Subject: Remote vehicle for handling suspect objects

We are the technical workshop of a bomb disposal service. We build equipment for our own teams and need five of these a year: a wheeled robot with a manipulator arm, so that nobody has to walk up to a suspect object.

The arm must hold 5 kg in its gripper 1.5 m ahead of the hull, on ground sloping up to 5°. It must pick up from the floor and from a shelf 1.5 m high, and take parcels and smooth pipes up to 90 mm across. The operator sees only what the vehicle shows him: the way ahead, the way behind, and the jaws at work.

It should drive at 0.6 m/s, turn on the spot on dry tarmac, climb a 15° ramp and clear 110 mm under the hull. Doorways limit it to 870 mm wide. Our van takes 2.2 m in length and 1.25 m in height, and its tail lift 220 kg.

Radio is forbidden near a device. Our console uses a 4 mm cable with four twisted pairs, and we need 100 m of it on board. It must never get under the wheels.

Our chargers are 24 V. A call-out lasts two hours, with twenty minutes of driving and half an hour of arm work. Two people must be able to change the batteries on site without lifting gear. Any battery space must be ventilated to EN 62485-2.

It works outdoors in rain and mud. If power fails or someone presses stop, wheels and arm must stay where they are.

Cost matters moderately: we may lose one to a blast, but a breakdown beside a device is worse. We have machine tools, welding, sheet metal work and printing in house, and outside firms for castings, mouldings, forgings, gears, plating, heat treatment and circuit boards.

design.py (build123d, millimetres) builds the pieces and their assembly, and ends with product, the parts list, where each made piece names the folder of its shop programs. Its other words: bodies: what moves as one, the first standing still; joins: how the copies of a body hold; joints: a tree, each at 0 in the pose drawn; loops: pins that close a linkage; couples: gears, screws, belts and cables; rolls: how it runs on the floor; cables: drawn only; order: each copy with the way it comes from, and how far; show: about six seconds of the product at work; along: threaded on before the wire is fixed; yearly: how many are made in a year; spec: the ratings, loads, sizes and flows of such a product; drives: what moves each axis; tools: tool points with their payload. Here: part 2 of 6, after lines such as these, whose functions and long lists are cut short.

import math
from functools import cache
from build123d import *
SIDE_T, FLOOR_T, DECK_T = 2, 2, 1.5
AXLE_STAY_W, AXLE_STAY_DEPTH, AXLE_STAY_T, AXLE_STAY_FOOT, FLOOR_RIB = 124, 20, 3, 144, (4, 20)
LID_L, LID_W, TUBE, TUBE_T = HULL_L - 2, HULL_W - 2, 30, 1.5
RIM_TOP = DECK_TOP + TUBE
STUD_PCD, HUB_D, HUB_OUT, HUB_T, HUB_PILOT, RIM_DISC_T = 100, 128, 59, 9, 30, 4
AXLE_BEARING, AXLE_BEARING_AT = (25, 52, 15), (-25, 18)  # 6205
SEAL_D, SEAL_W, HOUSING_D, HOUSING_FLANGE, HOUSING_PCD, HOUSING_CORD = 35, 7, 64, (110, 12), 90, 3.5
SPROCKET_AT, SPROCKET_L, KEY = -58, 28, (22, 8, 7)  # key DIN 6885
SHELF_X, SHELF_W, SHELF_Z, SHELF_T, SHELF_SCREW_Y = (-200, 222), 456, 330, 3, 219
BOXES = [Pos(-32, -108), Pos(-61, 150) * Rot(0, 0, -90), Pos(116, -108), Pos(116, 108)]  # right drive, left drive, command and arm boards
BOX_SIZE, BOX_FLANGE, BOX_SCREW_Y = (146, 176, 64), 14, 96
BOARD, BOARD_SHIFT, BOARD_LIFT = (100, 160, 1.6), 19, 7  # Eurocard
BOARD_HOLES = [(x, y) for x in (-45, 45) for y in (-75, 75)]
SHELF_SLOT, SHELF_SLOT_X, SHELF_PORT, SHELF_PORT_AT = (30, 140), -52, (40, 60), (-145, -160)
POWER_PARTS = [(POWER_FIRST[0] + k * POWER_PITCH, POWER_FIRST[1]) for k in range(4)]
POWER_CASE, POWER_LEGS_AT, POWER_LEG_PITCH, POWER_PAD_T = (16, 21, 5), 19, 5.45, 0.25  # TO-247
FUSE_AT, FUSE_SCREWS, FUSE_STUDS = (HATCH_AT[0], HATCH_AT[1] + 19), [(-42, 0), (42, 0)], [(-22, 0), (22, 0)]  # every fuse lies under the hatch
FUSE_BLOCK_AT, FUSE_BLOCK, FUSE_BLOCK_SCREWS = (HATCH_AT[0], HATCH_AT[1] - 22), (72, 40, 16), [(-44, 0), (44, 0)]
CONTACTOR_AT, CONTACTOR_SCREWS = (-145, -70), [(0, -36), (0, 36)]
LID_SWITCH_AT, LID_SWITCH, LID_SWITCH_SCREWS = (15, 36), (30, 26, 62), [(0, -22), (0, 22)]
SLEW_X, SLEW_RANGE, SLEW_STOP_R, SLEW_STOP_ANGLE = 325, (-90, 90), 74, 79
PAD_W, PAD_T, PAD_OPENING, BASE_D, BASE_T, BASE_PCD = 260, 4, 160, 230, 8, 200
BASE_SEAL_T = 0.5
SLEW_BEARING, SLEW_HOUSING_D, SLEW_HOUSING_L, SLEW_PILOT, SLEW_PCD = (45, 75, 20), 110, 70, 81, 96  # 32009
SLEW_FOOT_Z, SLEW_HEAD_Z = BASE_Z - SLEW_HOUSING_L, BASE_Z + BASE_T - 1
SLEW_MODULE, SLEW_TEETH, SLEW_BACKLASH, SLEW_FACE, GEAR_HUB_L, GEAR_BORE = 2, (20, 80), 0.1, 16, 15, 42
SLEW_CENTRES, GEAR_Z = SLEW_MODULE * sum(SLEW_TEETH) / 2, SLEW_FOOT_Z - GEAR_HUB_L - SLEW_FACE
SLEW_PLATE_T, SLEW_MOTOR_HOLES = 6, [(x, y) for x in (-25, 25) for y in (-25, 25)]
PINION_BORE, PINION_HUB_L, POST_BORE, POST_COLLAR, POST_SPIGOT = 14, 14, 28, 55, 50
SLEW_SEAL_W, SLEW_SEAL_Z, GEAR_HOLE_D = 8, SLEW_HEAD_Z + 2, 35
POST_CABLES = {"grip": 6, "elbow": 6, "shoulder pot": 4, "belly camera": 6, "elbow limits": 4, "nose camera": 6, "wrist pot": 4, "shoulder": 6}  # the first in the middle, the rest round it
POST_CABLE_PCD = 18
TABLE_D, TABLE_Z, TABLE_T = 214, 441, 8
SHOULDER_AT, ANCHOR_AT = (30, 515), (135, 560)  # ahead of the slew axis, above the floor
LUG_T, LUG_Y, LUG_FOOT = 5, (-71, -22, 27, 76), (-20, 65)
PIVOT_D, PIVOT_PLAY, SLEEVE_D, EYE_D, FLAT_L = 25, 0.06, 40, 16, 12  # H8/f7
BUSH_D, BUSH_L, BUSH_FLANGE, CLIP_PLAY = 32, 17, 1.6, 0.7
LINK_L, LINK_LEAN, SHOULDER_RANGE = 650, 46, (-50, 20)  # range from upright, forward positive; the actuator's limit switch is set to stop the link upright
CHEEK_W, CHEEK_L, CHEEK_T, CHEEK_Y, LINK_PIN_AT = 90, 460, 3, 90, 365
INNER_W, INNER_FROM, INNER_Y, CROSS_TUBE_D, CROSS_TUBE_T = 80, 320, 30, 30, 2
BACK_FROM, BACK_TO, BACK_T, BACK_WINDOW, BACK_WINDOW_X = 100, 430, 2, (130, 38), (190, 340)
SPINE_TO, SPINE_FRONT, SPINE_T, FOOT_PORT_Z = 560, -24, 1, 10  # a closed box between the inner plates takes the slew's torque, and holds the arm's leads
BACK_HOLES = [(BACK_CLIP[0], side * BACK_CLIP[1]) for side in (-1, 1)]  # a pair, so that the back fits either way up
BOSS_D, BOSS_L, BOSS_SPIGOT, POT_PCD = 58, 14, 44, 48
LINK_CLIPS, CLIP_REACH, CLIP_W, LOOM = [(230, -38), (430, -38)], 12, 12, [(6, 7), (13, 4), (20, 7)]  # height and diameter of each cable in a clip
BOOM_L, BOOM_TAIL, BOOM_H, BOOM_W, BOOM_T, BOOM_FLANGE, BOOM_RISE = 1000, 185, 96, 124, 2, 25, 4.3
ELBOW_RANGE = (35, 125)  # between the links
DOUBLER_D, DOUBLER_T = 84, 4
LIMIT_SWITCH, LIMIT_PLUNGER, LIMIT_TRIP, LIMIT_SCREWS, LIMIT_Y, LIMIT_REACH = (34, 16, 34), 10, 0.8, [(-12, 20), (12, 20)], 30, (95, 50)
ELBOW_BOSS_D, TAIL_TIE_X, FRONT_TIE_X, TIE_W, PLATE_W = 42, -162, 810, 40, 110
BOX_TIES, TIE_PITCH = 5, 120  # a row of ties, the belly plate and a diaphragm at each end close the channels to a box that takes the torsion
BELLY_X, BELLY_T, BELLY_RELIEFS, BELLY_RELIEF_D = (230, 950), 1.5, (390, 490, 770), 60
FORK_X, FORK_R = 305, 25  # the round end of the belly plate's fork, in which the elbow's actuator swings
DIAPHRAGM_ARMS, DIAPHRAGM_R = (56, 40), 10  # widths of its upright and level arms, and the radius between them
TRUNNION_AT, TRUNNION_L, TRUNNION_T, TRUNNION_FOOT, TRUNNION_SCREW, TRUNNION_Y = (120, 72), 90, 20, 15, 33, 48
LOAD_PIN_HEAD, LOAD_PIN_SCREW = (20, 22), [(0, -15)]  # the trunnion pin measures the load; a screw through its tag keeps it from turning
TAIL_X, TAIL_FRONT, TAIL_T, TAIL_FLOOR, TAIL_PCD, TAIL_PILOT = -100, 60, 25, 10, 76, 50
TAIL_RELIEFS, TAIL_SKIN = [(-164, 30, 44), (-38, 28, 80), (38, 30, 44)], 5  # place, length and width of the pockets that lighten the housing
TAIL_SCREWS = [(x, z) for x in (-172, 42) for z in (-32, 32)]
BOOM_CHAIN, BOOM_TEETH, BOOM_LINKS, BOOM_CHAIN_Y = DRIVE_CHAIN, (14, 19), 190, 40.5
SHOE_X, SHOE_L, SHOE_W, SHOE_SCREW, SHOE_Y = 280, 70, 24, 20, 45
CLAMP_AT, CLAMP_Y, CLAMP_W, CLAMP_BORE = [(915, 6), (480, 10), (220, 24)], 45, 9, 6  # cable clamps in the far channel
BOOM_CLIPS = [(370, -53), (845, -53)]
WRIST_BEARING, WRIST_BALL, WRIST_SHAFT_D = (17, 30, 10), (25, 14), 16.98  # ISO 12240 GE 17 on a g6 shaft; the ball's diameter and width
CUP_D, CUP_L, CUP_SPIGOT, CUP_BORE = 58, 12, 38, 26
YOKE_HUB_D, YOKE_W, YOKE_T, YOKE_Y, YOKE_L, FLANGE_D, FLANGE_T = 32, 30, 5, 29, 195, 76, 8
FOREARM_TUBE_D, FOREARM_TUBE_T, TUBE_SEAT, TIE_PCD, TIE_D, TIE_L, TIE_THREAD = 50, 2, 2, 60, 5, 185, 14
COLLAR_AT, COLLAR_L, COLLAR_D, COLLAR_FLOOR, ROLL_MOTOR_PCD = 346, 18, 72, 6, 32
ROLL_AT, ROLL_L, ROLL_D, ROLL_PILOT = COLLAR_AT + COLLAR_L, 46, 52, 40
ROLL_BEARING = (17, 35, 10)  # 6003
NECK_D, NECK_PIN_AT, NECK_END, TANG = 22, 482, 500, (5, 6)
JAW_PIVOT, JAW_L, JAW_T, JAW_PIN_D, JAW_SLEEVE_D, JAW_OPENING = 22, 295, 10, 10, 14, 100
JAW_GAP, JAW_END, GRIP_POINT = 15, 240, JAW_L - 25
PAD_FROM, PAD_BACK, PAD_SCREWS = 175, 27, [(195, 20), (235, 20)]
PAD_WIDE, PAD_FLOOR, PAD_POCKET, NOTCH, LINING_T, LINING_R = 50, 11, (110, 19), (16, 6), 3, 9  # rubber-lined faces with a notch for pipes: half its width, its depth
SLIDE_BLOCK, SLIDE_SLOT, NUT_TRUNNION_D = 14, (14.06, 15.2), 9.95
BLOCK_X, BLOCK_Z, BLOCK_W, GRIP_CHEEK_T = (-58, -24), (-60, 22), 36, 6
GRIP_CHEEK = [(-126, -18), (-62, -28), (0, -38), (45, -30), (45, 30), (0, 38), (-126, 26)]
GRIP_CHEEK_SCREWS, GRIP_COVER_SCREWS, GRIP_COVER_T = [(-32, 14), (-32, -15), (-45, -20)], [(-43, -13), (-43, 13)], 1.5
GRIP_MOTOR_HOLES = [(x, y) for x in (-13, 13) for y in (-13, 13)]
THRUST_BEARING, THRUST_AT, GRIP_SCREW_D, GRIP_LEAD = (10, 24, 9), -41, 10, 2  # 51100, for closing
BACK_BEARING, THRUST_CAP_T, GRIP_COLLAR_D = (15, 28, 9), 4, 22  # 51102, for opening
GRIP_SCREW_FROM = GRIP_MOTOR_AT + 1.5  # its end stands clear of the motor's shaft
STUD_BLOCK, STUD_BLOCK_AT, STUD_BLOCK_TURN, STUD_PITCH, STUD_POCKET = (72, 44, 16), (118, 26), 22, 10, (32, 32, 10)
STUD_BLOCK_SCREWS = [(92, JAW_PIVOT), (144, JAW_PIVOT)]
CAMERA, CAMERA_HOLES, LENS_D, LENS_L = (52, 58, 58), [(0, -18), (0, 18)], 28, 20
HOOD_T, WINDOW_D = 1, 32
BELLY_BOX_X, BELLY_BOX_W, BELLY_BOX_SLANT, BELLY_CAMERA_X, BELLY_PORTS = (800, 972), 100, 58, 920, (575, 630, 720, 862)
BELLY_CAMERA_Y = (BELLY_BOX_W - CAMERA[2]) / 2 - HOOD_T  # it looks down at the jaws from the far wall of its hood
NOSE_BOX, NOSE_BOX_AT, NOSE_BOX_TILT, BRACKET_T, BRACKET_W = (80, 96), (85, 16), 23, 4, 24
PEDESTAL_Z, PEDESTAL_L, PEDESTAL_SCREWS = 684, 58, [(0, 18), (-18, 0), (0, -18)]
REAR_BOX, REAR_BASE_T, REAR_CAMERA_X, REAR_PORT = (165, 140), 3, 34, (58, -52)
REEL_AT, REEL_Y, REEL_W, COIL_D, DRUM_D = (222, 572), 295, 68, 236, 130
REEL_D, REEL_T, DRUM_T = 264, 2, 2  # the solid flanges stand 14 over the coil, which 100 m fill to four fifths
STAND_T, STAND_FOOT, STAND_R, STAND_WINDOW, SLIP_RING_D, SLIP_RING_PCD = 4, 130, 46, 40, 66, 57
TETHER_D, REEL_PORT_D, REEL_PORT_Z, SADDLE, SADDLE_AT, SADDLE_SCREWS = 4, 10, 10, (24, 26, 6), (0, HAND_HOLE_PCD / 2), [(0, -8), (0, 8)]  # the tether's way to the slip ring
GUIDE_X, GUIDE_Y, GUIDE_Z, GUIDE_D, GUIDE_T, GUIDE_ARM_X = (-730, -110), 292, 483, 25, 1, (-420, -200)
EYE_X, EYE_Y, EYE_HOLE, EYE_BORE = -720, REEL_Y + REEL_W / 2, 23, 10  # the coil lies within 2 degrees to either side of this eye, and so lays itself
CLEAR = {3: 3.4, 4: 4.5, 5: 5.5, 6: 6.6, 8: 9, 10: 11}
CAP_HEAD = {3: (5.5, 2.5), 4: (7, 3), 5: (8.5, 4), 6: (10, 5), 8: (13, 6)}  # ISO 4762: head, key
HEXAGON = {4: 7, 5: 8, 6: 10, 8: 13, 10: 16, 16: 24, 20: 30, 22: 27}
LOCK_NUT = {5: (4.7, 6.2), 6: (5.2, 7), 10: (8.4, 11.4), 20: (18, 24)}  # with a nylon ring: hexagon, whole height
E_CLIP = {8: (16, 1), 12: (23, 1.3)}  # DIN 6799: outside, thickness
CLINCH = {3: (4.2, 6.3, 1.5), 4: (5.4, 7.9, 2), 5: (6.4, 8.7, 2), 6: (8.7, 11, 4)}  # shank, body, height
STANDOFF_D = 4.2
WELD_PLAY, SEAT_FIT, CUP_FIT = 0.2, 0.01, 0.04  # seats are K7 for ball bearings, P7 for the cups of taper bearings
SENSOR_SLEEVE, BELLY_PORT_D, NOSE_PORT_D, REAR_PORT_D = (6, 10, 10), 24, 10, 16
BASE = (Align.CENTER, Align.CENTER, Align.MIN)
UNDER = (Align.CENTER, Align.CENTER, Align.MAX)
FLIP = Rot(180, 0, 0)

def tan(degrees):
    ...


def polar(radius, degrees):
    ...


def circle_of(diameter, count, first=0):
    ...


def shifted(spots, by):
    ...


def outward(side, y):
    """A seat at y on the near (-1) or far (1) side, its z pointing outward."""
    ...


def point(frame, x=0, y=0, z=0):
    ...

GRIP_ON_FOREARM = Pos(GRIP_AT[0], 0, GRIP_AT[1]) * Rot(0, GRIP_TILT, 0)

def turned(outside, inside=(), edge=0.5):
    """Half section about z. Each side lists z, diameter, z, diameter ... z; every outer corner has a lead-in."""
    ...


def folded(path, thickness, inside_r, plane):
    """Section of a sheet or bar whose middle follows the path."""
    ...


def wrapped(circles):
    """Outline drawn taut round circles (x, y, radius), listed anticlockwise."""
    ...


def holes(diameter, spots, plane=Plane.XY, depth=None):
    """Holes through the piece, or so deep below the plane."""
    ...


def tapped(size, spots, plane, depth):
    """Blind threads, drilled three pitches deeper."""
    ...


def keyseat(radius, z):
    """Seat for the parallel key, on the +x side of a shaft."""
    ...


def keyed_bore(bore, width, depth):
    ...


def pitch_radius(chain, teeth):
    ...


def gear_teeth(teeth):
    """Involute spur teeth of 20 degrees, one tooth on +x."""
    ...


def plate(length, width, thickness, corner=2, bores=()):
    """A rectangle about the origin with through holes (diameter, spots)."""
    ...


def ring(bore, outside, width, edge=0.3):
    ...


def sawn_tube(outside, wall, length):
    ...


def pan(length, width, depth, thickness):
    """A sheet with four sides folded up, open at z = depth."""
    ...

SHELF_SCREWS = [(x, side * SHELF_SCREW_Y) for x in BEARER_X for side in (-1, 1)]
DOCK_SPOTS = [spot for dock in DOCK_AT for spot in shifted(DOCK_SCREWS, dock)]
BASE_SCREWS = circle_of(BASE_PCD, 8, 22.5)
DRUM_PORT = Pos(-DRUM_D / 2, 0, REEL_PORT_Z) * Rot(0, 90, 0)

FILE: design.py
def make_reel_drum():
    with BuildPart() as drum:
        add(sawn_tube(DRUM_D, DRUM_T, REEL_W - 2 * REEL_T))
        holes(REEL_PORT_D, [(0, 0)], Plane(DRUM_PORT * FLIP), 2 * DRUM_T)
    return drum.part


def make_guide_tube():
    """Holds the tether's eye out behind the wheels and above them."""
    return sawn_tube(GUIDE_D, GUIDE_T, GUIDE_X[1] - GUIDE_X[0])


def make_guide_arm():
    inner, foot = LID_W / 2 - TUBE + 3 - GUIDE_Y, RIM_TOP - GUIDE_Z
    with BuildPart() as arm:
        extrude(wrapped([(inner, foot, 0), (inner + TUBE - 6, foot, 0), (0, 0, GUIDE_D / 2 + 6), (inner, foot + 12, 0)]), STAND_T)
        holes(GUIDE_D + WELD_PLAY, [(0, 0)])
    return arm.part


def make_guide_eye():
    with BuildPart() as eye:
        extrude(wrapped([(0, 0, GUIDE_D / 2 + 5), (EYE_Y - GUIDE_Y, 0, EYE_HOLE / 2 + 5)]), STAND_T)
        holes(GUIDE_D + WELD_PLAY, [(0, 0)])
        holes(EYE_HOLE, [(EYE_Y - GUIDE_Y, 0)])
    return eye.part


# Axles; z runs outward from the hull's side

KEY_AT = SPROCKET_AT + SPROCKET_L / 2
SEAL_AT = AXLE_BEARING_AT[1] + AXLE_BEARING[2]


def make_axle_housing():
    inner, outer = AXLE_BEARING_AT
    face, end, seat = -SIDE_T - AXLE_STAY_T, SEAL_AT + SEAL_W, AXLE_BEARING[1] - SEAT_FIT
    with BuildPart() as housing:
        revolve(turned([inner, HOUSING_D, face - HOUSING_FLANGE[1], HOUSING_FLANGE[0], face, HOUSING_D, end], [inner, seat, inner + AXLE_BEARING[2], 46, outer, seat, end]))
        holes(8, circle_of(HOUSING_PCD, 4, 45))
    return housing.part


def make_axle():
    """A land between the thread's undercut and the shoulder centres the washer."""
    with BuildPart() as axle:
        revolve(turned([SPROCKET_AT - 28, 20, SPROCKET_AT - 6, 17.6, SPROCKET_AT - 2, 19.9, SPROCKET_AT + 1, AXLE_BEARING[0], SEAL_AT, SEAL_D, HUB_OUT, HUB_PILOT, HUB_OUT + HUB_T + 6], edge=1))
        extrude(keyseat(AXLE_BEARING[0] / 2, KEY_AT), -4, mode=Mode.SUBTRACT)
    return axle.part


def make_hub(thickness=HUB_T):
    """Welded from behind, and then faced true to the axle's journals."""
    with BuildPart() as hub:
        with BuildSketch() as outline:
            Circle(HUB_PILOT)
            for turn in (-45, 45):
                SlotOverall(HUB_D, 28, rotation=turn)
            fillet(outline.vertices().filter_by(lambda v: Vector(v).length < HUB_PILOT + 1), 6)
        extrude(amount=thickness)
        holes(HUB_PILOT + WELD_PLAY, [(0, 0)])
        holes(10, circle_of(STUD_PCD, 4, 45))
    return hub.part


def make_bearing_spacer():
    return ring(AXLE_BEARING[0] + 0.2, 33, AXLE_BEARING_AT[1] - AXLE_BEARING_AT[0] - AXLE_BEARING[2])


def make_sprocket_spacer():
    return ring(AXLE_BEARING[0] + 0.2, 33, AXLE_BEARING_AT[0] - SPROCKET_AT - SPROCKET_L)


# Electrics

def in_boxes(boxes, spots):
    return [point(box, *spot)[:2] for box in boxes for spot in spots]


BOARD_SCREWS = in_boxes(BOXES, shifted(BOARD_HOLES, (BOARD_SHIFT, 0)))
POWER_SCREWS = in_boxes(BOXES[:2], shifted(POWER_PARTS, (BOARD_SHIFT, 0)))
COVER_SCREWS = in_boxes(BOXES, [(0, -BOX_SCREW_Y), (0, BOX_SCREW_Y)])
SWITCHGEAR_SCREWS = [spot for screws, at in ((FUSE_SCREWS, FUSE_AT), (FUSE_BLOCK_SCREWS, FUSE_BLOCK_AT), (CONTACTOR_SCREWS, CONTACTOR_AT), (LID_SWITCH_SCREWS, LID_SWITCH_AT))
                     for spot in shifted(screws, at)]
SHELF_SLOTS = [box * Pos(SHELF_SLOT_X, 0) for box in BOXES]
POWER_LEGS = [(k * POWER_LEG_PITCH, -POWER_LEGS_AT) for k in (-1, 0, 1)]


def make_shelf():
    """It is the heat sink of the wheels' bridges, and so has no window under their boards."""
    with BuildPart() as shelf:
        with BuildSketch():
            with Locations((sum(SHELF_X) / 2, 0)):
                RectangleRounded(SHELF_X[1] - SHELF_X[0], SHELF_W, 5)
            with Locations(*SHELF_SLOTS):
                RectangleRounded(*SHELF_SLOT, 6, mode=Mode.SUBTRACT)
            with Locations(*in_boxes(BOXES[2:], [(BOARD_SHIFT, 0)])):
                RectangleRounded(BOARD[0] - 25, BOARD[1] - 30, 6, mode=Mode.SUBTRACT)
            with Locations(SHELF_PORT_AT):
                RectangleRounded(*SHELF_PORT, 6, mode=Mode.SUBTRACT)
        extrude(amount=SHELF_T)
        holes(CLEAR[4], SHELF_SCREWS + DOCK_SPOTS)
        holes(STANDOFF_D, BOARD_SCREWS)
        holes(CLINCH[3][0], POWER_SCREWS)
        holes(CLINCH[4][0], COVER_SCREWS)
        holes(CLINCH[5][0], SWITCHGEAR_SCREWS)
    return shelf.part


def make_board_cover():
    length, width, height = BOX_SIZE
    t, top = HOOD_T, height - HOOD_T / 2
    x, y = (length - t) / 2, (width - t) / 2
    foot = width / 2 + BOX_FLANGE
    with BuildPart() as cover:
        extrude(folded([(-x, 0), (-x, top), (x, top), (x, 0)], t, t, Plane.XZ), width / 2 - 2 * t, both=True)
        extrude(folded([(-foot, t / 2), (-y, t / 2), (-y, top), (y, top), (y, t / 2), (foot, t / 2)], t, t, Plane.YZ), length / 2 - 2 * t, both=True)
        holes(CLEAR[4], [(0, -BOX_SCREW_Y), (0, BOX_SCREW_Y)])
        with BuildSketch(Plane.XY.offset(height)):
            with GridLocations(16, 70, 5, 2):
                SlotOverall(50, 5, rotation=90)
        extrude(amount=-t, mode=Mode.SUBTRACT)
    return cover.part


def eurocard(*bores):
    return plate(*BOARD, 2, [(3.2, BOARD_HOLES), *bores])


def make_drive_board():
    """A driver reaches the screws of the MOSFETs through it."""
    return eurocard((6.4, POWER_PARTS), *((1.5, shifted(POWER_LEGS, at)) for at in POWER_PARTS))


def make_arm_board():
    return eurocard()


def make_command_board():
    return eurocard()


# Slew

SLEW_TOP_SCREWS, SLEW_FOOT_SCREWS = circle_of(SLEW_PCD, 6, 30), circle_of(SLEW_PCD, 4, 45)
SLEW_STOPS = [polar(SLEW_STOP_R, side * SLEW_STOP_ANGLE) for side in (-1, 1)]
SLEW_KEY_AT = GEAR_Z + (SLEW_FACE + GEAR_HUB_L) / 2
POST_WAYS = dict(zip(POST_CABLES, [(0, 0), *circle_of(POST_CABLE_PCD, len(POST_CABLES) - 1, 26)]))


def make_arm_base():
    with BuildPart() as base:
        Cylinder(BASE_D / 2, BASE_T, align=BASE)
        holes(SLEW_PILOT + 0.3, [(0, 0)])
        holes(CLEAR[10], BASE_SCREWS)
        holes(CLEAR[6], SLEW_TOP_SCREWS)
        holes(12, SLEW_STOPS)
    return base.part


def make_base_seal():
    """Seals the arm base to the pad and to the slew housing."""
    with BuildPart() as seal:
        Cylinder(BASE_D / 2, BASE_SEAL_T, align=BASE)
        holes(SLEW_PILOT + 1, [(0, 0)])
        holes(CLEAR[10], BASE_SCREWS)
        holes(CLEAR[6], SLEW_TOP_SCREWS)
    return seal.part


def make_slew_housing():
    seat, width = SLEW_BEARING[1] - CUP_FIT, SLEW_BEARING[2]
    top = SLEW_SEAL_Z + SLEW_SEAL_W - SLEW_FOOT_Z
    with BuildPart() as housing:
        revolve(turned([0, SLEW_HOUSING_D, SLEW_HOUSING_L, SLEW_PILOT, top], [0, seat, width, SLEW_BEARING[1] - 8, SLEW_HEAD_Z - SLEW_FOOT_Z - width, seat, top]))
        tapped(6, SLEW_TOP_SCREWS, Plane.XY.offset(SLEW_HOUSING_L), 14)
        tapped(6, SLEW_FOOT_SCREWS, Plane(FLIP), 14)
    return housing.part


def make_slew_post():
    """Heights are those above the floor; the end takes a KM8 locknut, M40 x 1.5."""
    foot, top = GEAR_Z - 11, TABLE_Z + TABLE_T
    with BuildPart() as post:
        revolve(turned([foot, 40, GEAR_Z - 1, 37.6, GEAR_Z + 2, GEAR_BORE - 0.05, SLEW_FOOT_Z + 1, SLEW_BEARING[0], SLEW_HEAD_Z, POST_COLLAR, TABLE_Z, POST_SPIGOT, top], [foot, POST_BORE, top], 1))
        extrude(keyseat(GEAR_BORE / 2, SLEW_KEY_AT), -4, mode=Mode.SUBTRACT)
    return post.part


def make_slew_plate():
    with BuildPart() as carrier:
        extrude(wrapped([(0, 0, 60), (25, SLEW_CENTRES + 25, 11), (-25, SLEW_CENTRES + 25, 11)]), SLEW_PLATE_T)
        holes(68, [(0, 0)])
        holes(30, [(0, SLEW_CENTRES)])
        holes(CLEAR[6], SLEW_FOOT_SCREWS + shifted(SLEW_MOTOR_HOLES, (0, SLEW_CENTRES)))
    return carrier.part


def make_slew_gear():
    length = SLEW_FACE + GEAR_HUB_L
    with BuildPart() as gear:
        extrude(gear_teeth(SLEW_TEETH[1]), SLEW_FACE, dir=(0, 0, 1))
        revolve(turned([0, POST_COLLAR, length], edge=0))
        extrude(keyed_bore(GEAR_BORE, KEY[1], 3.3), length, mode=Mode.SUBTRACT)
        holes(GEAR_HOLE_D, circle_of(106, 8, 22.5))
    return gear.part


def make_slew_pinion():
    with BuildPart() as pinion:
        extrude(gear_teeth(SLEW_TEETH[0]), SLEW_FACE + 2, dir=(0, 0, 1))
        Cylinder(15, PINION_HUB_L, align=UNDER)
        extrude(keyed_bore(PINION_BORE, 5, 2.3), 2 * SLEW_FACE, both=True, mode=Mode.SUBTRACT)
        holes(6, [(0, -PINION_HUB_L / 2)], Plane.XZ.offset(15), 15)
    return pinion.part


def make_turntable():
    with BuildPart() as table:
        Cylinder(TABLE_D / 2, TABLE_T, align=BASE)
        holes(POST_SPIGOT + WELD_PLAY, [(0, 0)])
        holes(12, [(-SLEW_STOP_R, 0)])
    return table.part


def make_turret_lug():
    foot = TABLE_Z + TABLE_T
    with BuildPart() as lug:
        extrude(wrapped([(LUG_FOOT[0], foot, 0), (LUG_FOOT[1], foot, 0), (*ANCHOR_AT, 20), (*SHOULDER_AT, 34)]), LUG_T)
        holes(SLEEVE_D + WELD_PLAY, [SHOULDER_AT])
        holes(EYE_D, [ANCHOR_AT])
        holes(26, [((SHOULDER_AT[0] + ANCHOR_AT[0]) / 2, SHOULDER_AT[1] + 8)])
    return lug.part


# Pivots


def pivot_sleeve(length):
    """Holds a pivot pin by a set screw on +x."""
    with BuildPart() as sleeve:
        revolve(turned([-length / 2, SLEEVE_D, length / 2], [-length / 2, PIVOT_D, length / 2]))
        holes(8, [(0, 0)], Plane.YZ.offset(SLEEVE_D / 2), SLEEVE_D / 2)
    return sleeve.part


def make_shoulder_sleeve():
    return pivot_sleeve(2 * (CHEEK_Y - CHEEK_T - 2))


def make_elbow_sleeve():
    return pivot_sleeve(2 * INNER_Y)


def pivot_pin(head, tip):
    """A flat at z = 0 takes the set screw, and the tip takes the potentiometer's rubber coupling."""
    with BuildPart() as pin:
        revolve(turned([-tip, PIVOT_D - PIVOT_PLAY, head + 0.2, SLEEVE_D, head + 4], edge=1))
        with Locations((PIVOT_D / 2 - 1, 0, 0)):
            Box(2, PIVOT_D, FLAT_L, align=(Align.MIN, Align.CENTER, Align.CENTER), mode=Mode.SUBTRACT)
        holes(SENSOR_SLEEVE[1], [(0, 0)], Plane(FLIP).offset(tip), 12)
    return pin.part


def make_shoulder_pin():
    return pivot_pin(CHEEK_Y + BOSS_L, CHEEK_Y + BOSS_L - 1)


def make_elbow_pin():
    return pivot_pin(BOOM_W / 2, BOOM_W / 2 + TAIL_T - 1)


def make_pivot_bush():
    """The bore closes to size as it is pressed in."""
    with BuildPart() as bush:
        revolve(turned([-BUSH_FLANGE, SLEEVE_D, 0, BUSH_D + 0.05, BUSH_L], [-BUSH_FLANGE, PIVOT_D + 0.04, BUSH_L]))
    return bush.part


def clip_pin(diameter, grip, groove, head):
    """The head bears at z = 0, and an E-clip sits beyond the grip."""
    shank, clip = diameter - PIVOT_PLAY, -grip - CLIP_PLAY - E_CLIP[groove][1] - 0.05
    with BuildPart() as pin:
        revolve(turned([clip - 3, shank, clip, groove, -grip - CLIP_PLAY, shank, 0, head, 3], edge=0))
        ends = pin.edges().filter_by(GeomType.CIRCLE).sort_by(Axis.Z)
        chamfer([ends[0], ends[-1]], 1)
    return pin.part


def make_anchor_pin():
    return clip_pin(EYE_D, 2 * LUG_Y[-1], 12, 22)


def make_link_pin():
    return clip_pin(EYE_D, 2 * CHEEK_Y, 12, 22)


def make_jaw_pin():
    return clip_pin(JAW_PIN_D, BLOCK_W + 2 * GRIP_CHEEK_T, 8, 22)


# Lower link; x runs up from the shoulder, +y is its back


def make_link_cheek():
    with BuildPart() as cheek:
        with BuildSketch():
            with Locations((CHEEK_L / 2, 0)):
                SlotCenterToCenter(CHEEK_L, CHEEK_W)
        extrude(amount=CHEEK_T)
        holes(BOSS_SPIGOT + WELD_PLAY, [(0, 0)])
        holes(EYE_D, [(LINK_PIN_AT, 0)])
        holes(12, [(75, 0), (CHEEK_L, 0)])
        holes(4, LINK_CLIPS)
    return cheek.part


def make_inner_plate():
    half = INNER_W / 2
    with BuildPart() as inner:
        extrude(wrapped([(INNER_FROM + 5, half - 5, 5), (INNER_FROM + 5, -12, 5), (INNER_FROM + 36, 10 - half, 10), (LINK_L, 0, half)]), CHEEK_T)
        holes(EYE_D, [(LINK_PIN_AT, 0)])
        holes(CROSS_TUBE_D + WELD_PLAY, [(CHEEK_L, 0)])
        holes(SLEEVE_D + WELD_PLAY, [(LINK_L, 0)])
    return inner.part


def make_link_back():
    """Closes the spine, and reaches out to the cheeks."""
    wing = CHEEK_Y - CHEEK_T
    with BuildPart() as back:
        with BuildSketch() as outline:
            with Locations((BACK_FROM, 0)):
                Rectangle(BACK_TO - BACK_FROM, 2 * wing, align=(Align.MIN, Align.CENTER))
                Rectangle(SPINE_TO - BACK_FROM, 2 * INNER_Y, align=(Align.MIN, Align.CENTER))
            fillet(outline.vertices().filter_by(lambda v: abs(v.X - BACK_TO) < 1 and abs(v.Y) < wing - 1), 20)
            with Locations(*[(x, side * (wing + INNER_Y) / 2) for x in BACK_WINDOW_X for side in (-1, 1)]):
                RectangleRounded(*BACK_WINDOW, 12, mode=Mode.SUBTRACT)
        extrude(amount=BACK_T)
        holes(CLINCH[4][0], BACK_HOLES)
    return back.part


def make_link_spine():
    """A channel between the inner plates, open to the link's back at +z."""
    side, front = INNER_Y - CHEEK_T - SPINE_T / 2, SPINE_FRONT + SPINE_T / 2
    with BuildPart() as spine:
        extrude(folded([(-side, INNER_W / 2), (-side, front), (side, front), (side, INNER_W / 2)], SPINE_T, SPINE_T, Plane.YZ.offset(BACK_FROM)), SPINE_TO - BACK_FROM, dir=(1, 0, 0))
        holes(EYE_D + 2, [(LINK_PIN_AT, 0)], Plane.XZ)
        holes(CROSS_TUBE_D + 2 * WELD_PLAY, [(CHEEK_L, 0)], Plane.XZ)
    return spine.part


def make_link_foot():
    """Closes the spine's lower end, and hands its torque to the cheeks; y is the link's back."""
    with BuildPart() as foot:
        with Locations((0, (SPINE_FRONT + INNER_W / 2 + BACK_T) / 2)):
            add(plate(2 * (CHEEK_Y - CHEEK_T), INNER_W / 2 + BACK_T - SPINE_FRONT, BACK_T, 0))
        holes(BELLY_PORT_D, [(0, FOOT_PORT_Z)])
    return foot.part


def make_cross_tube():
    return sawn_tube(CROSS_TUBE_D, CROSS_TUBE_T, 2 * (CHEEK_Y - CHEEK_T))


def make_shoulder_boss():
    with BuildPart() as boss:
        revolve(turned([-CHEEK_T, BOSS_SPIGOT, 0, BOSS_D, BOSS_L], [-CHEEK_T, BUSH_D, BOSS_L]))
        tapped(4, circle_of(POT_PCD, 2), Plane.XY.offset(BOSS_L), 8)
    return boss.part


# Boom; x runs forward from the elbow

TRUNNION_SCREWS = [(TRUNNION_AT[0] + end * TRUNNION_SCREW, side * TRUNNION_Y) for side in (-1, 1) for end in (-1, 1)]
SHOE_SCREWS = [(SHOE_X + end * SHOE_SCREW, -SHOE_Y) for end in (-1, 1)]
TAIL_MOTOR_SCREWS = shifted(circle_of(TAIL_PCD, 4, 45), (TAIL_X, 0))
NOSE_POT_TURN = BOOM_RISE + NOSE_BOX_TILT
WEB_Y = BOOM_W / 2 - BOOM_T
CUP_FACE = WEB_Y - CUP_L
BOX_TIE_X = [FRONT_TIE_X - k * TIE_PITCH for k in range(BOX_TIES)]
TIE_X = [TAIL_TIE_X, *BOX_TIE_X]
DIAPHRAGM_X = [BOX_TIE_X[k] + TIE_W / 2 - BELLY_T for k in (0, -1)]  # each flush with a tie's front edge, where the torch reaches the seam
# At each end of the elbow's range an edge of the far inner plate presses a plunger in to where it trips
LIMITS = [Rot(0, angle, 0) * Pos(reach, LIMIT_Y, 0) * Rot(0, turn, 0) * Pos(0, 0, INNER_W / 2 - LIMIT_TRIP) for angle, reach, turn in zip(ELBOW_RANGE, LIMIT_REACH, (0, 180))]
LIMIT_HOLES = [point(limit, x, 0, z)[::2] for limit in LIMITS for x, z in LIMIT_SCREWS]
LIMIT_BLOCK = (LIMIT_SWITCH[0] + 2, 12, WEB_Y - LIMIT_Y - LIMIT_SWITCH[1] / 2)


def boom_channel(side):
    """A channel with its flanges turned inward and a round nose."""
    lip, web, high = side * (BOOM_W / 2 - BOOM_FLANGE), side * (BOOM_W - BOOM_T) / 2, (BOOM_H - BOOM_T) / 2
    with BuildPart() as channel:
        extrude(folded([(lip, high), (web, high), (web, -high), (lip, -high)], BOOM_T, BOOM_T, Plane.YZ.offset(-BOOM_TAIL)), BOOM_TAIL + BOOM_L, dir=(1, 0, 0))
        with Locations((BOOM_L, web, 0)):
            Cylinder(BOOM_H / 2 - 2 * BOOM_T, BOOM_T, rotation=(90, 0, 0))
        holes(ELBOW_BOSS_D + WELD_PLAY, [(0, 0)], Plane.XZ)
        holes(CUP_SPIGOT + WELD_PLAY, [(BOOM_L, 0)], Plane.XZ)
        holes(CLEAR[8], TRUNNION_SCREWS, Plane.XY.offset(BOOM_H / 2), BOOM_T)
    return channel.part

def make_near_channel():
    with BuildPart() as channel:
        add(boom_channel(-1))
        holes(66, [(TAIL_X, 0)], Plane.XZ)
        holes(CLINCH[4][0], BOOM_CLIPS, Plane.XY.offset(BOOM_H / 2), BOOM_T)
        holes(CLINCH[6][0], TAIL_SCREWS, Plane.XZ)
        holes(CLEAR[5], SHOE_SCREWS, Plane.XY.offset(BOOM_T - BOOM_H / 2), BOOM_T)
    return channel.part


def make_far_channel():
    with BuildPart() as channel:
        add(boom_channel(1))
        holes(CLEAR[4], shifted(circle_of(POT_PCD, 2, 90 - NOSE_POT_TURN), (BOOM_L, 0)) + CLAMP_AT + LIMIT_HOLES, Plane.XZ)
    return channel.part


def make_belly_plate():
    """Its forked rear end tapers out along the channels' lower flanges."""
    rear, front = BELLY_X
    with BuildPart() as belly:
        with BuildSketch():
            with Locations((rear, 0)):
                RectangleRounded(front - rear, PLATE_W, 3, align=(Align.MIN, Align.CENTER))
            add(wrapped([(rear, 0, BOOM_W / 2 - BOOM_FLANGE), (FORK_X, 0, FORK_R)]), mode=Mode.SUBTRACT)
        extrude(amount=BELLY_T)
        holes(CLEAR[4], [(BELLY_CAMERA_X + x, BELLY_CAMERA_Y) for _, x in CAMERA_HOLES])
        holes(CLEAR[5], SHOE_SCREWS)
        holes(BELLY_PORT_D, [(x, 0) for x in BELLY_PORTS])
        holes(BELLY_RELIEF_D, [(x, 0) for x in BELLY_RELIEFS])
    return belly.part


def make_boom_diaphragm():
    """A cross that keeps the boom's section square; the chain passes its open corners, and the leads its middle."""
    upright_w, level_w = DIAPHRAGM_ARMS
    with BuildPart() as diaphragm:
        with BuildSketch() as outline:
            Rectangle(upright_w, BOOM_H)
            Rectangle(2 * WEB_Y, level_w)
            fillet(outline.vertices().sort_by_distance((0, 0, 0))[:4], DIAPHRAGM_R)
        extrude(amount=BELLY_T)
        holes(BELLY_PORT_D, [(0, 0)])
    return diaphragm.part


def make_boom_tie():
    return plate(TIE_W, PLATE_W, BOOM_T, 3)


def make_elbow_boss():
    return ring(BUSH_D, ELBOW_BOSS_D, BOOM_W / 2 - INNER_Y - 2, 0.5)


def make_elbow_doubler():
    """Carries the boss's overhang out to the channel's flanges."""
    return sawn_tube(DOUBLER_D, (DOUBLER_D - ELBOW_BOSS_D - WELD_PLAY) / 2, DOUBLER_T)


def make_switch_block():
    return plate(*LIMIT_BLOCK, 0, [(CLEAR[4], [(x, 0) for x, _ in LIMIT_SCREWS])])


def make_trunnion_backing():
    return plate(TRUNNION_L, TRUNNION_T, 8, 2, [(8, [(-TRUNNION_SCREW, 0), (TRUNNION_SCREW, 0)])])


def make_trunnion_block():
    drop = TRUNNION_AT[1] - BOOM_H / 2
    with BuildPart() as block:
        with BuildSketch() as outline:
            with Locations((0, -drop)):
                Rectangle(TRUNNION_L, TRUNNION_FOOT, align=(Align.CENTER, Align.MIN))
            Rectangle(40, drop, align=(Align.CENTER, Align.MAX))
            Circle(20)
            fillet([v for v in outline.vertices() if abs(v.Y - TRUNNION_FOOT + drop) < 0.01], 4)
        extrude(amount=TRUNNION_T)
        holes(EYE_D, [(0, 0)])
        holes(CLEAR[8], [(-TRUNNION_SCREW, TRUNNION_T / 2), (TRUNNION_SCREW, TRUNNION_T / 2)], Plane.XZ)
        tapped(4, LOAD_PIN_SCREW, Plane.XY.offset(TRUNNION_T), 9)
    return block.part


def make_bearing_cup():
    """Its spigot locates it in the web, and is welded and dressed flush outside."""
    with BuildPart() as cup:
        revolve(turned([-BOOM_T, CUP_SPIGOT, 0, CUP_D, CUP_L], [-BOOM_T, CUP_BORE, CUP_L - WRIST_BEARING[2], WRIST_BEARING[1] - SEAT_FIT, CUP_L]))
        holes(4, circle_of(POT_PCD, 2, 90))
    return cup.part


TAIL_POCKET = (84, 80)


def make_tail_housing():
    """Carries the forearm motor and the elbow potentiometer; the pocket hides the motor's screws."""
    with BuildPart() as housing:
        with BuildSketch():
            with Locations(((TAIL_FRONT - BOOM_TAIL) / 2, 0)):
                RectangleRounded(TAIL_FRONT + BOOM_TAIL, BOOM_H, 8)
        extrude(amount=TAIL_T)
        with BuildSketch():
            with Locations((TAIL_X, 0)):
                RectangleRounded(*TAIL_POCKET, 9)
        extrude(amount=TAIL_T - TAIL_FLOOR, mode=Mode.SUBTRACT)
        with BuildSketch():
            for x, length, width in TAIL_RELIEFS:
                with Locations((x, 0)):
                    RectangleRounded(length, width, 9)
        extrude(amount=TAIL_T - TAIL_SKIN, mode=Mode.SUBTRACT)
        holes(TAIL_PILOT, [(TAIL_X, 0)])
        holes(30, [(0, 0)])
        holes(CLEAR[6], TAIL_SCREWS + TAIL_MOTOR_SCREWS)
        tapped(4, circle_of(POT_PCD, 2, 90), Plane.XY.offset(TAIL_T), 10)
    return housing.part


def make_chain_shoe():
    """Bears on the side plates of the lower strand."""
    small, large = (pitch_radius(BOOM_CHAIN, teeth) for teeth in BOOM_TEETH)
    strand = small + (large - small) * (SHOE_X + SHOE_L / 2 - TAIL_X) / (BOOM_L - TAIL_X) + BOOM_CHAIN[3] / 2
    high = round(BOOM_H / 2 - BOOM_T - strand, 1)
    with BuildPart() as shoe:
        with BuildSketch():
            Polygon((-SHOE_L / 2, 0), (SHOE_L / 2, 0), (SHOE_L / 2, high - 3), (SHOE_L / 2 - 10, high), (10 - SHOE_L / 2, high), (-SHOE_L / 2, high - 3), align=None)
        extrude(amount=SHOE_W)
        holes(5, [(-SHOE_SCREW, SHOE_W / 2), (SHOE_SCREW, SHOE_W / 2)], Plane.XZ)
    return shoe.part


# Forearm; turned pieces have z along it, measured from the wrist axis

TIE_RODS = circle_of(TIE_PCD, 4, 45)
ROLL_MOTOR_SCREWS = circle_of(ROLL_MOTOR_PCD, 4)
TUBE_FROM = YOKE_L + FLANGE_T - TUBE_SEAT
YOKE_HUB_END = CUP_FACE - (WRIST_BALL[1] - WRIST_BEARING[2]) / 2 - 0.4
ROLL_BEARING_AT = (ROLL_AT - 2, ROLL_AT + ROLL_L - ROLL_BEARING[2])
ROLL_CLIP_AT = ROLL_BEARING_AT[0] - 0.05 - E_CLIP[12][1]
ROLL_SHAFT_FROM = COLLAR_AT + COLLAR_FLOOR + 1


def make_wrist_shaft():
    with BuildPart() as shaft:
        revolve(turned([0.5 - WEB_Y, WRIST_SHAFT_D, BOOM_W / 2 + BRACKET_T - 1], edge=1))
        with Locations((WRIST_BEARING[0] / 2 - 1, 0, 0)):
            Box(2, WRIST_BEARING[0], FLAT_L, align=(Align.MIN, Align.CENTER, Align.CENTER), mode=Mode.SUBTRACT)
        holes(SENSOR_SLEEVE[1], [(0, 0)], Plane.XY.offset(BOOM_W / 2 + BRACKET_T - 1), 12)
    return shaft.part


def make_yoke_hub():
    end = YOKE_HUB_END
    with BuildPart() as hub:
        revolve(turned([-end, 22, 1.5 - end, YOKE_HUB_D, end - 1.5, 22, end], [-end, WRIST_BEARING[0], end]))
        holes(6, [(0, 0)], Plane.YZ.offset(YOKE_HUB_D / 2), YOKE_HUB_D / 2)
    return hub.part


def make_yoke_link():
    with BuildPart() as link:
        with BuildSketch() as outline:
            Circle(YOKE_HUB_D / 2 + 8)
            Rectangle(YOKE_L, YOKE_W, align=(Align.MIN, Align.CENTER))
            fillet(outline.vertices().filter_by(lambda v: 0 < v.X < YOKE_L / 2), 20)
            with Locations((0.6 * YOKE_L, 0)):
                SlotOverall(100, 10, mode=Mode.SUBTRACT)
        extrude(amount=YOKE_T)
        holes(YOKE_HUB_D + WELD_PLAY, [(0, 0)])
    return link.part


def make_yoke_flange():
    with BuildPart() as flange:
        revolve(turned([YOKE_L, FLANGE_D, YOKE_L + FLANGE_T], [YOKE_L, 44, TUBE_FROM, FOREARM_TUBE_D + 0.2, YOKE_L + FLANGE_T]))
        holes(CLEAR[5], TIE_RODS, Plane.XY.offset(YOKE_L))
    return flange.part


def make_forearm_tube():
    return sawn_tube(FOREARM_TUBE_D, FOREARM_TUBE_T, COLLAR_AT + TUBE_SEAT - TUBE_FROM)


def make_tie_rod():
    with BuildPart() as rod:
        Cylinder(TIE_D / 2, TIE_L, align=UNDER)
    return rod.part


def make_roll_collar():
    with BuildPart() as collar:
        revolve(turned([COLLAR_AT, COLLAR_D, ROLL_AT], [COLLAR_AT, FOREARM_TUBE_D + 0.2, COLLAR_AT + TUBE_SEAT, 22, COLLAR_AT + COLLAR_FLOOR, ROLL_PILOT + 0.05, ROLL_AT]))
        holes(CLEAR[5], TIE_RODS, Plane.XY.offset(COLLAR_AT))
        holes(CLEAR[4], ROLL_MOTOR_SCREWS, Plane.XY.offset(COLLAR_AT))
    return collar.part


def make_roll_housing():
    (top, low), seat, width, end = ROLL_BEARING_AT, ROLL_BEARING[1] - SEAT_FIT, ROLL_BEARING[2], ROLL_AT + ROLL_L
    with BuildPart() as housing:
        revolve(turned([top, ROLL_PILOT, ROLL_AT, COLLAR_D, ROLL_AT + FLANGE_T, ROLL_D, end], [top, seat, top + width, 30, low, seat, end]))
        holes(5, TIE_RODS, Plane.XY.offset(ROLL_AT + FLANGE_T), FLANGE_T)
    return housing.part


def make_roll_shaft():
    journal = ROLL_BEARING[0]
    with BuildPart() as shaft:
        revolve(turned([ROLL_SHAFT_FROM, journal, ROLL_CLIP_AT, 12, ROLL_BEARING_AT[0], journal, ROLL_AT + ROLL_L, NECK_D - 0.02, NECK_END], edge=0))
        ends = shaft.edges().filter_by(GeomType.CIRCLE).sort_by(Axis.Z)
        chamfer([ends[0], ends[-1]], 0.8)
        with Locations((0, 0, ROLL_SHAFT_FROM)):
            Box(TANG[0], journal, TANG[1] - 1, align=BASE, mode=Mode.SUBTRACT)
        holes(6, [(0, NECK_PIN_AT)], Plane.XZ)
    return shaft.part


# Gripper

NECK_IN_BLOCK = GRIP_ON_FOREARM.inverse() * Pos(NECK_PIN_AT, 0, 0) * Rot(0, 90, 0)
STUD_BLOCK_ON_JAW = Pos(*STUD_BLOCK_AT, JAW_T) * Rot(0, 0, STUD_BLOCK_TURN)
STUD_BLOCK_HOLES = [point(STUD_BLOCK_ON_JAW.inverse(), x, y)[:2] for x, y in STUD_BLOCK_SCREWS]
STUDS = [(x * STUD_PITCH, y * STUD_PITCH) for x in (-1, 0, 1) for y in (-1, 0, 1)]


def make_gripper_block():
    with BuildPart() as block:
        with Locations((sum(BLOCK_X) / 2, 0, sum(BLOCK_Z) / 2)):
            Box(BLOCK_X[1] - BLOCK_X[0], BLOCK_W, BLOCK_Z[1] - BLOCK_Z[0])
        rear = Plane((BLOCK_X[0], 0, 0), z_dir=(-1, 0, 0))
        holes(BACK_BEARING[1], [(0, 0)], rear, BACK_BEARING[2] + 0.5)
        holes(THRUST_BEARING[1], [(0, 0)], rear, THRUST_AT + THRUST_BEARING[2] - BLOCK_X[0])
        holes(GRIP_SCREW_D + 1, [(0, 0)], rear)
        tapped(4, GRIP_MOTOR_HOLES, rear, 8)
        holes(NECK_D, [(0, 0)], Plane(NECK_IN_BLOCK))
        holes(6, [(NECK_IN_BLOCK.position.X, NECK_IN_BLOCK.position.Z)], Plane.XZ)
        for side in (-1, 1):
            tapped(5, [(x, -side * z) for x, z in GRIP_CHEEK_SCREWS], Plane(outward(side, BLOCK_W / 2)), 8)
        tapped(4, GRIP_COVER_SCREWS, Plane.XY.offset(BLOCK_Z[1]), 8)
    return block.part


def make_gripper_cheek():
    with BuildPart() as cheek:
        with BuildSketch() as outline:
            Polygon(*GRIP_CHEEK, align=None)
            fillet(outline.vertices(), 6)
        extrude(amount=GRIP_CHEEK_T)
        holes(JAW_PIN_D, [(0, -JAW_PIVOT), (0, JAW_PIVOT)])
        holes(CLEAR[5], GRIP_CHEEK_SCREWS)
    return cheek.part


def make_gripper_cover():
    t = GRIP_COVER_T
    rear, top = GRIP_CHEEK[0][0] - t, BLOCK_Z[1] + t / 2
    with BuildPart() as cover:
        extrude(folded([(BLOCK_X[1], top), (rear, top), (rear, 6)], t, t, Plane.XZ), BLOCK_W / 2 - 0.3, both=True)
        holes(CLEAR[4], GRIP_COVER_SCREWS)
    return cover.part


def make_thrust_cap():
    """Lies between block and motor, and backs the bearing that takes the screw's push."""
    return plate(BLOCK_W + 4, BLOCK_W - 0.4, THRUST_CAP_T, 2, [(BACK_BEARING[0] + 1, [(0, 0)]), (CLEAR[4], GRIP_MOTOR_HOLES)])


def make_grip_screw():
    """The collar lies between two thrust bearings, so that the motor's tang, in the slot, gives only torque; thread 10 x 2."""
    with BuildPart() as screw:
        revolve(turned([GRIP_SCREW_FROM, BACK_BEARING[0], BLOCK_X[0] + BACK_BEARING[2], GRIP_COLLAR_D, THRUST_AT, GRIP_SCREW_D, -19, 7.4, -15, GRIP_SCREW_D, 18], edge=1))
        with Locations((0, 0, GRIP_SCREW_FROM)):
            Box(TANG[0], GRIP_COLLAR_D, TANG[1] - 1, align=BASE, mode=Mode.SUBTRACT)
    return screw.part


def make_grip_nut():
    """Its trunnions, on z, carry a block in the slot of each jaw."""
    half = JAW_GAP / 2 - 0.1
    with BuildPart() as nut:
        revolve(turned([-half - JAW_T, NUT_TRUNNION_D, -half, 20, half, NUT_TRUNNION_D, half + JAW_T]))
        holes(GRIP_SCREW_D, [(0, 0)], Plane.YZ)
    return nut.part


def make_slide_block():
    return plate(SLIDE_BLOCK, SLIDE_BLOCK, JAW_T, 2.5, [(JAW_PIN_D, [(0, 0)])])


def make_jaw():
    with BuildPart() as jaw:
        extrude(wrapped([(-9, -5, 8), (9, -5, 8), (0, JAW_PIVOT, 15)]), JAW_T)
        extrude(wrapped([(0, JAW_PIVOT, 12), (JAW_END, PAD_SCREWS[1][1], 7), (PAD_FROM, JAW_PIVOT, 9)]), JAW_T)
        add(plate(*SLIDE_SLOT, JAW_T, 2.2), mode=Mode.SUBTRACT)
        holes(JAW_SLEEVE_D, [(0, JAW_PIVOT)])
        holes(CLEAR[5], PAD_SCREWS)
        holes(CLEAR[4], STUD_BLOCK_SCREWS)
    return jaw.part


def make_jaw_sleeve():
    return ring(JAW_PIN_D, JAW_SLEEVE_D + 0.04, BLOCK_W - 0.3, 0.5)


LINING_PATH = shifted([(PAD_FROM, 0), (GRIP_POINT - NOTCH[0], 0), (GRIP_POINT, NOTCH[1]), (GRIP_POINT + NOTCH[0], 0), (JAW_L, 0)], (0, LINING_T / 2 + 0.2))
PAD_RECESSES = [((PAD_FROM + JAW_END) / 2, (JAW_GAP + JAW_T + 0.4) / 2, JAW_END - PAD_FROM + 24, JAW_T + 0.4), ((PAD_FROM + JAW_L) / 2, 3 + (PAD_POCKET[1] - PAD_WIDE) / 2, *PAD_POCKET)]


def make_jaw_pad():
    """z = 0 is the gripper's middle. The jaw lies in a groove of its back, beside a pocket that lightens it."""
    with BuildPart() as pad:
        with BuildSketch():
            Polygon(*LINING_PATH, (JAW_L, PAD_BACK), (PAD_FROM, PAD_BACK), align=None)
            add(folded(LINING_PATH, LINING_T, LINING_R, Plane.XY), mode=Mode.SUBTRACT)
        extrude(amount=PAD_WIDE / 2, both=True)
        with BuildSketch(Plane.XZ.offset(-PAD_BACK)):
            for x, z, length, width in PAD_RECESSES:
                with Locations((x, z)):
                    RectangleRounded(length, width, 4.5)
        extrude(amount=PAD_BACK - PAD_FLOOR, mode=Mode.SUBTRACT)
        holes(9.5, PAD_SCREWS, Plane.XY.offset(PAD_WIDE / 2), (PAD_WIDE - JAW_GAP) / 2)
        holes(5, PAD_SCREWS, Plane.XY.offset(JAW_GAP / 2), JAW_GAP)
    return pad.part


def make_pad_lining():
    with BuildPart() as lining:
        extrude(folded(LINING_PATH, LINING_T, LINING_R, Plane.XY), PAD_WIDE / 2, both=True)
    return lining.part


def make_studded_block():
    """Housing of the infrared work light."""
    with BuildPart() as block:
        add(plate(*STUD_BLOCK, 3, [(6, STUDS), (4, STUD_BLOCK_HOLES)]))
        with BuildSketch():
            RectangleRounded(*STUD_POCKET[:2], 3.5)
        extrude(amount=STUD_POCKET[2], mode=Mode.SUBTRACT)
    return block.part


# Camera housings

BELLY_Z = -BOOM_H / 2 - BELLY_T
HOOD_DEPTH = CAMERA[2] + HOOD_T


def make_belly_hood():
    t, (rear, front) = HOOD_T, BELLY_BOX_X
    mid, side = t / 2, (BELLY_BOX_W - t) / 2
    lean = (HOOD_DEPTH - t) / tan(BELLY_BOX_SLANT)
    flat = rear + 1.5 * t * tan(90 - BELLY_BOX_SLANT / 2)
    with BuildPart() as hood:
        extrude(folded([(-side, HOOD_DEPTH), (-side, mid), (side, mid), (side, HOOD_DEPTH)], t, t, Plane.YZ.offset(flat)), front - 2 * t - flat, dir=(1, 0, 0))
        with BuildSketch(Plane.XZ):
            Polygon((flat, 6), (rear + lean, HOOD_DEPTH), (flat, HOOD_DEPTH), align=None)
        extrude(amount=BELLY_BOX_W, both=True, mode=Mode.SUBTRACT)
        extrude(folded([(rear + lean, HOOD_DEPTH - mid), (rear, mid), (front - mid, mid), (front - mid, HOOD_DEPTH)], t, t, Plane.XZ), BELLY_BOX_W / 2 - 2 * t, both=True)
        holes(CLEAR[4], [(BELLY_CAMERA_X + x, HOOD_DEPTH - CAMERA[0] / 2) for _, x in CAMERA_HOLES], Plane.XZ.offset(t - BELLY_BOX_W / 2), t)
        holes(WINDOW_D, [(BELLY_CAMERA_X, BELLY_CAMERA_Y)])
    return hood.part


def make_nose_hood():
    """Lies on its side; the far face is the lid."""
    length, high = NOSE_BOX
    middle = HOOD_T + CAMERA[1] / 2
    with BuildPart() as hood:
        add(pan(length, high, HOOD_DEPTH, HOOD_T))
        holes(WINDOW_D, [(0, middle)], Plane.YZ.offset(length / 2), HOOD_T)
        holes(CLEAR[4], shifted(CAMERA_HOLES, (0, middle)), Plane.YZ.offset(HOOD_T - length / 2), HOOD_T)
        holes(NOSE_PORT_D, [(NOSE_PORT_D - high / 2, middle)], Plane.YZ.offset(HOOD_T - length / 2), HOOD_T)
    return hood.part


NOSE_CAMERA_X = HOOD_T + (CAMERA[0] - NOSE_BOX[0]) / 2


def make_nose_lid():
    return plate(*NOSE_BOX, HOOD_T, 2, [(CLEAR[4], shifted(CAMERA_HOLES, (NOSE_CAMERA_X, 0)))])


def make_nose_bracket():
    """Clamped under the wrist potentiometer; y = 0 is the boom's far face."""
    t, (reach, rise) = BRACKET_T, NOSE_BOX_AT
    middle = t + 1 + HOOD_T + CAMERA[1] / 2
    with BuildPart() as bracket:
        extrude(folded([(0, t / 2), (reach - t / 2, t / 2), (reach - t / 2, middle + 28)], t, t, Plane.XY.offset(rise)), BRACKET_W / 2, both=True)
        with Locations((0, t / 2, 0)):
            Cylinder(POT_PCD / 2 + 8, t, rotation=(90, 0, 0))
        holes(20, [(0, 0)], Plane.XZ)
        holes(CLEAR[4], circle_of(POT_PCD, 2, 90), Plane.XZ)
        holes(CLEAR[4], [(middle + y, rise) for _, y in CAMERA_HOLES], Plane.YZ.offset(reach), t)
    return bracket.part


def make_rear_hood():
    """Drawn open side up."""
    with BuildPart() as hood:
        add(pan(*REAR_BOX, HOOD_DEPTH + REAR_BASE_T, HOOD_T))
        holes(CLEAR[4], shifted(CAMERA_HOLES, (REAR_CAMERA_X, 0)))
        holes(WINDOW_D, [(0, HOOD_T + CAMERA[2] / 2)], Plane.YZ.offset(REAR_BOX[0] / 2), HOOD_T)
    return hood.part


def make_rear_base():
    return plate(REAR_BOX[0] - 3, REAR_BOX[1] - 3, REAR_BASE_T, 3, [(CLEAR[4], PEDESTAL_SCREWS + shifted(CAMERA_HOLES, (REAR_CAMERA_X, 0))), (REAR_PORT_D, [REAR_PORT])])


def make_camera_pedestal():
    with BuildPart() as pedestal:
        revolve(turned([0, 40, PEDESTAL_L - 14, 50, PEDESTAL_L]))
        holes(20, [(0, 0)], Plane(FLIP), 30)
        holes(6, [(0, 14)], Plane.YZ.offset(20), 20)
        tapped(4, PEDESTAL_SCREWS, Plane.XY.offset(PEDESTAL_L), 9)
    return pedestal.part


# Bought: fasteners and bearings


@cache
def make_cap_screw(size, length):
    head, key = CAP_HEAD[size]
    with BuildPart() as screw:
        Cylinder(size / 2, length, align=UNDER)
        Cylinder(head / 2, size, align=BASE)
        with BuildSketch(Plane.XY.offset(size)):
            RegularPolygon(key / 2, 6, major_radius=False)
        extrude(amount=-0.55 * size, mode=Mode.SUBTRACT)
    return screw.part


@cache
def make_button_screw(length):
    with BuildPart() as screw:
        Cylinder(2, length, align=UNDER)
        with BuildSketch(Plane.XZ):
            with BuildLine():
                Polyline((1.7, 2.2), (0, 2.2), (0, 0), (3.8, 0), (3.8, 0.35))
                RadiusArc((3.8, 0.35), (1.7, 2.2), -3.5)
            make_face()
        revolve()
        with BuildSketch(Plane.XY.offset(2.2)):
            RegularPolygon(1.25, 6, major_radius=False)
        extrude(amount=-1.3, mode=Mode.SUBTRACT)
    return screw.part


@cache
def make_hex_bolt(size, length):
    with BuildPart() as bolt:
        with BuildSketch():
            RegularPolygon(HEXAGON[size] / 2, 6, major_radius=False)
        extrude(amount={8: 5.3, 10: 6.4}[size])
        Cylinder(size / 2, length, align=UNDER)
    return bolt.part


@cache
def make_set_screw(size, length):
    with BuildPart() as screw:
        Cylinder(size / 2, length, align=UNDER)
    return screw.part


def make_grooved_pin():
    """The ridges beside its three grooves stand proud, and bite into the hole."""
    with BuildPart() as pin:
        revolve(turned([0, 12.04, 20], edge=1.2))
    return pin.part


def make_spring_pin():
    with BuildPart() as pin:
        revolve(turned([0, 6.04, BLOCK_W], [0, 3.6, BLOCK_W], 0.4))
        Box(3, 0.6, BLOCK_W, align=(Align.MIN, Align.CENTER, Align.MIN), mode=Mode.SUBTRACT)
    return pin.part


@cache
def make_nut(size, height):
    with BuildPart() as nut:
        with BuildSketch():
            RegularPolygon(HEXAGON[size] / 2, 6, major_radius=False)
        extrude(amount=height)
        Hole(size / 2)
    return nut.part


@cache
def make_lock_nut(size):
    hexagon, height = LOCK_NUT[size]
    with BuildPart() as nut:
        with BuildSketch():
            RegularPolygon(HEXAGON[size] / 2, 6, major_radius=False)
        extrude(amount=hexagon)
        Cylinder(0.47 * HEXAGON[size], height, align=BASE)
        Hole(size / 2)
    return nut.part


def make_wing_nut():
    with BuildPart() as nut:
        Cone(8, 6.4, 10.4, align=BASE)
        with BuildSketch(Plane.XZ):
            for side in (-1, 1):
                with Locations((side * 11, 12)):
                    SlotOverall(21, 11, rotation=side * 45)
        extrude(amount=1.6, both=True)
        Hole(4)
    return nut.part


def make_clinch_nut(size):
    shank, body, height = CLINCH[size]
    with BuildPart() as nut:
        revolve(turned([-0.9, shank, 0, body, height], [-0.9, size, height], 0))
    return nut.part


def make_e_clip(groove):
    """Open toward +x."""
    outside, thickness = E_CLIP[groove]
    with BuildPart() as clip:
        with BuildSketch():
            Circle(outside / 2)
            Circle(groove / 2, mode=Mode.SUBTRACT)
            Rectangle(outside, 0.86 * groove, align=(Align.MIN, Align.CENTER), mode=Mode.SUBTRACT)
        extrude(amount=thickness)
    return clip.part


def make_key():
    with BuildPart() as key:
        extrude(keyseat(0, 0), KEY[2])
    return key.part


def make_inner_ring(bearing):
    bore, outside, width = bearing
    return ring(bore, bore + 0.32 * (outside - bore), width, 0)


def make_outer_ring(bearing):
    """With its balls and seals."""
    bore, outside, width = bearing
    with BuildPart() as race:
        add(ring(outside - 0.32 * (outside - bore), outside, width, 0))
        with Locations((0, 0, 0.3)):
            add(ring(bore + 0.32 * (outside - bore) + 0.1, outside - 1, width - 0.6, 0))
    return race.part


def make_taper_ring(cone):
    """The rollers' large end is at z = width."""
    bore, outside, width = SLEW_BEARING
    wall, gap = (bore / 2, 0) if cone else (outside / 2, 0.1)
    with BuildPart() as race:
        with BuildSketch(Plane.XZ):
            Polygon(*[(wall, width), (wall, 0), (30 + gap, 0), (34 + gap, width)][::1 if cone else -1], align=None)
        revolve()
    return race.part


def make_thrust_washer(bearing, on_shaft):
    bore, outside, width = bearing
    return ring(bore if on_shaft else bore + 1, outside - 0.3 if on_shaft else outside, width / 2)


def make_ball_ring(inner):
    """A ring of the self-aligning plain bearing, about its middle."""
    (bore, outside, width), (ball, ball_width) = WRIST_BEARING, WRIST_BALL
    wall, radius, half = (bore / 2, ball / 2, ball_width / 2) if inner else (outside / 2, ball / 2 + 0.03, width / 2)
    edge = math.sqrt(radius ** 2 - half ** 2)
    with BuildPart() as race:
        with BuildSketch(Plane.XZ):
            with BuildLine():
                Polyline((edge, half), (wall, half), (wall, -half), (edge, -half))
                ThreePointArc((edge, -half), (radius, 0), (edge, half))
            make_face()
        revolve()
    return race.part


def make_cup_plug():
    with BuildPart() as plug:
        revolve(turned([0, CUP_BORE + 0.15, BOOM_T - 0.4], edge=0.3))
    return plug.part


def make_housing_seal():
    with BuildPart() as seal:
        Torus((HOUSING_D + HOUSING_CORD) / 2, HOUSING_CORD / 2)
    return seal.part


def make_slew_seal():
    return ring(POST_COLLAR, SLEW_BEARING[1], SLEW_SEAL_W)


def make_post_bung():
    """Slit to each hole; two ribs seal the post, and it grips the cables."""
    body, rib = POST_BORE + 0.4, POST_BORE + 1.5
    with BuildPart() as bung:
        revolve(turned([-10, body, -8.5, rib, -6.5, body, -3.5, rib, -1.5, body, 0], edge=0))
        for name, diameter in POST_CABLES.items():
            holes(diameter, [POST_WAYS[name]])
    return bung.part


def make_edge_trim(length, width):
    with BuildPart() as trim:
        for z, lip, high in ((-2, 2, 2), (0, 0, SHELF_T), (SHELF_T, 0.8, 2)):
            with Locations((0, 0, z)):
                add(plate(length + 2 * lip, width + 2 * lip, high, 6 + lip))
        with BuildSketch():
            RectangleRounded(length - 5, width - 5, 3.5)
        extrude(amount=SHELF_T + 2, both=True, mode=Mode.SUBTRACT)
    return trim.part


def make_cable_clamp():
    reach = WEB_Y - CLAMP_Y
    with BuildPart() as clamp:
        Box(CLAMP_W, CLAMP_W, reach, align=BASE)
        with Locations((0, 0, reach)):
            Cylinder(CLAMP_W / 2, CLAMP_W, rotation=(0, 90, 0))
        holes(CLAMP_BORE, [(0, reach)], Plane.YZ)
        holes(4, [(0, 0)], Plane(FLIP), 10)
    return clamp.part


def make_cable_clip(count):
    """The screw is on z; the cables run along x beside it, one above the other."""
    with BuildPart() as clip:
        with Locations((0, CLIP_REACH / 2, 0)):
            Box(CLIP_W, CLIP_REACH + CLIP_W, LOOM[count - 1][0] + CLIP_W / 2, align=BASE)
        fillet(clip.edges().filter_by(Axis.X).group_by(Axis.Y)[-1], 4)
        holes(CLEAR[4], [(0, 0)])
        for z, diameter in LOOM[:count]:
            holes(diameter, [(CLIP_REACH, z)], Plane.YZ)
    return clip.part


def make_tether_clamp():
    """Its groove is shallower than the tether, which it squeezes against the flange."""
    with BuildPart() as saddle:
        add(plate(*SADDLE, 3, [(CLEAR[4], SADDLE_SCREWS)]))
        holes(TETHER_D, [(0, TETHER_D / 2 - 0.6)], Plane.YZ)
    return saddle.part
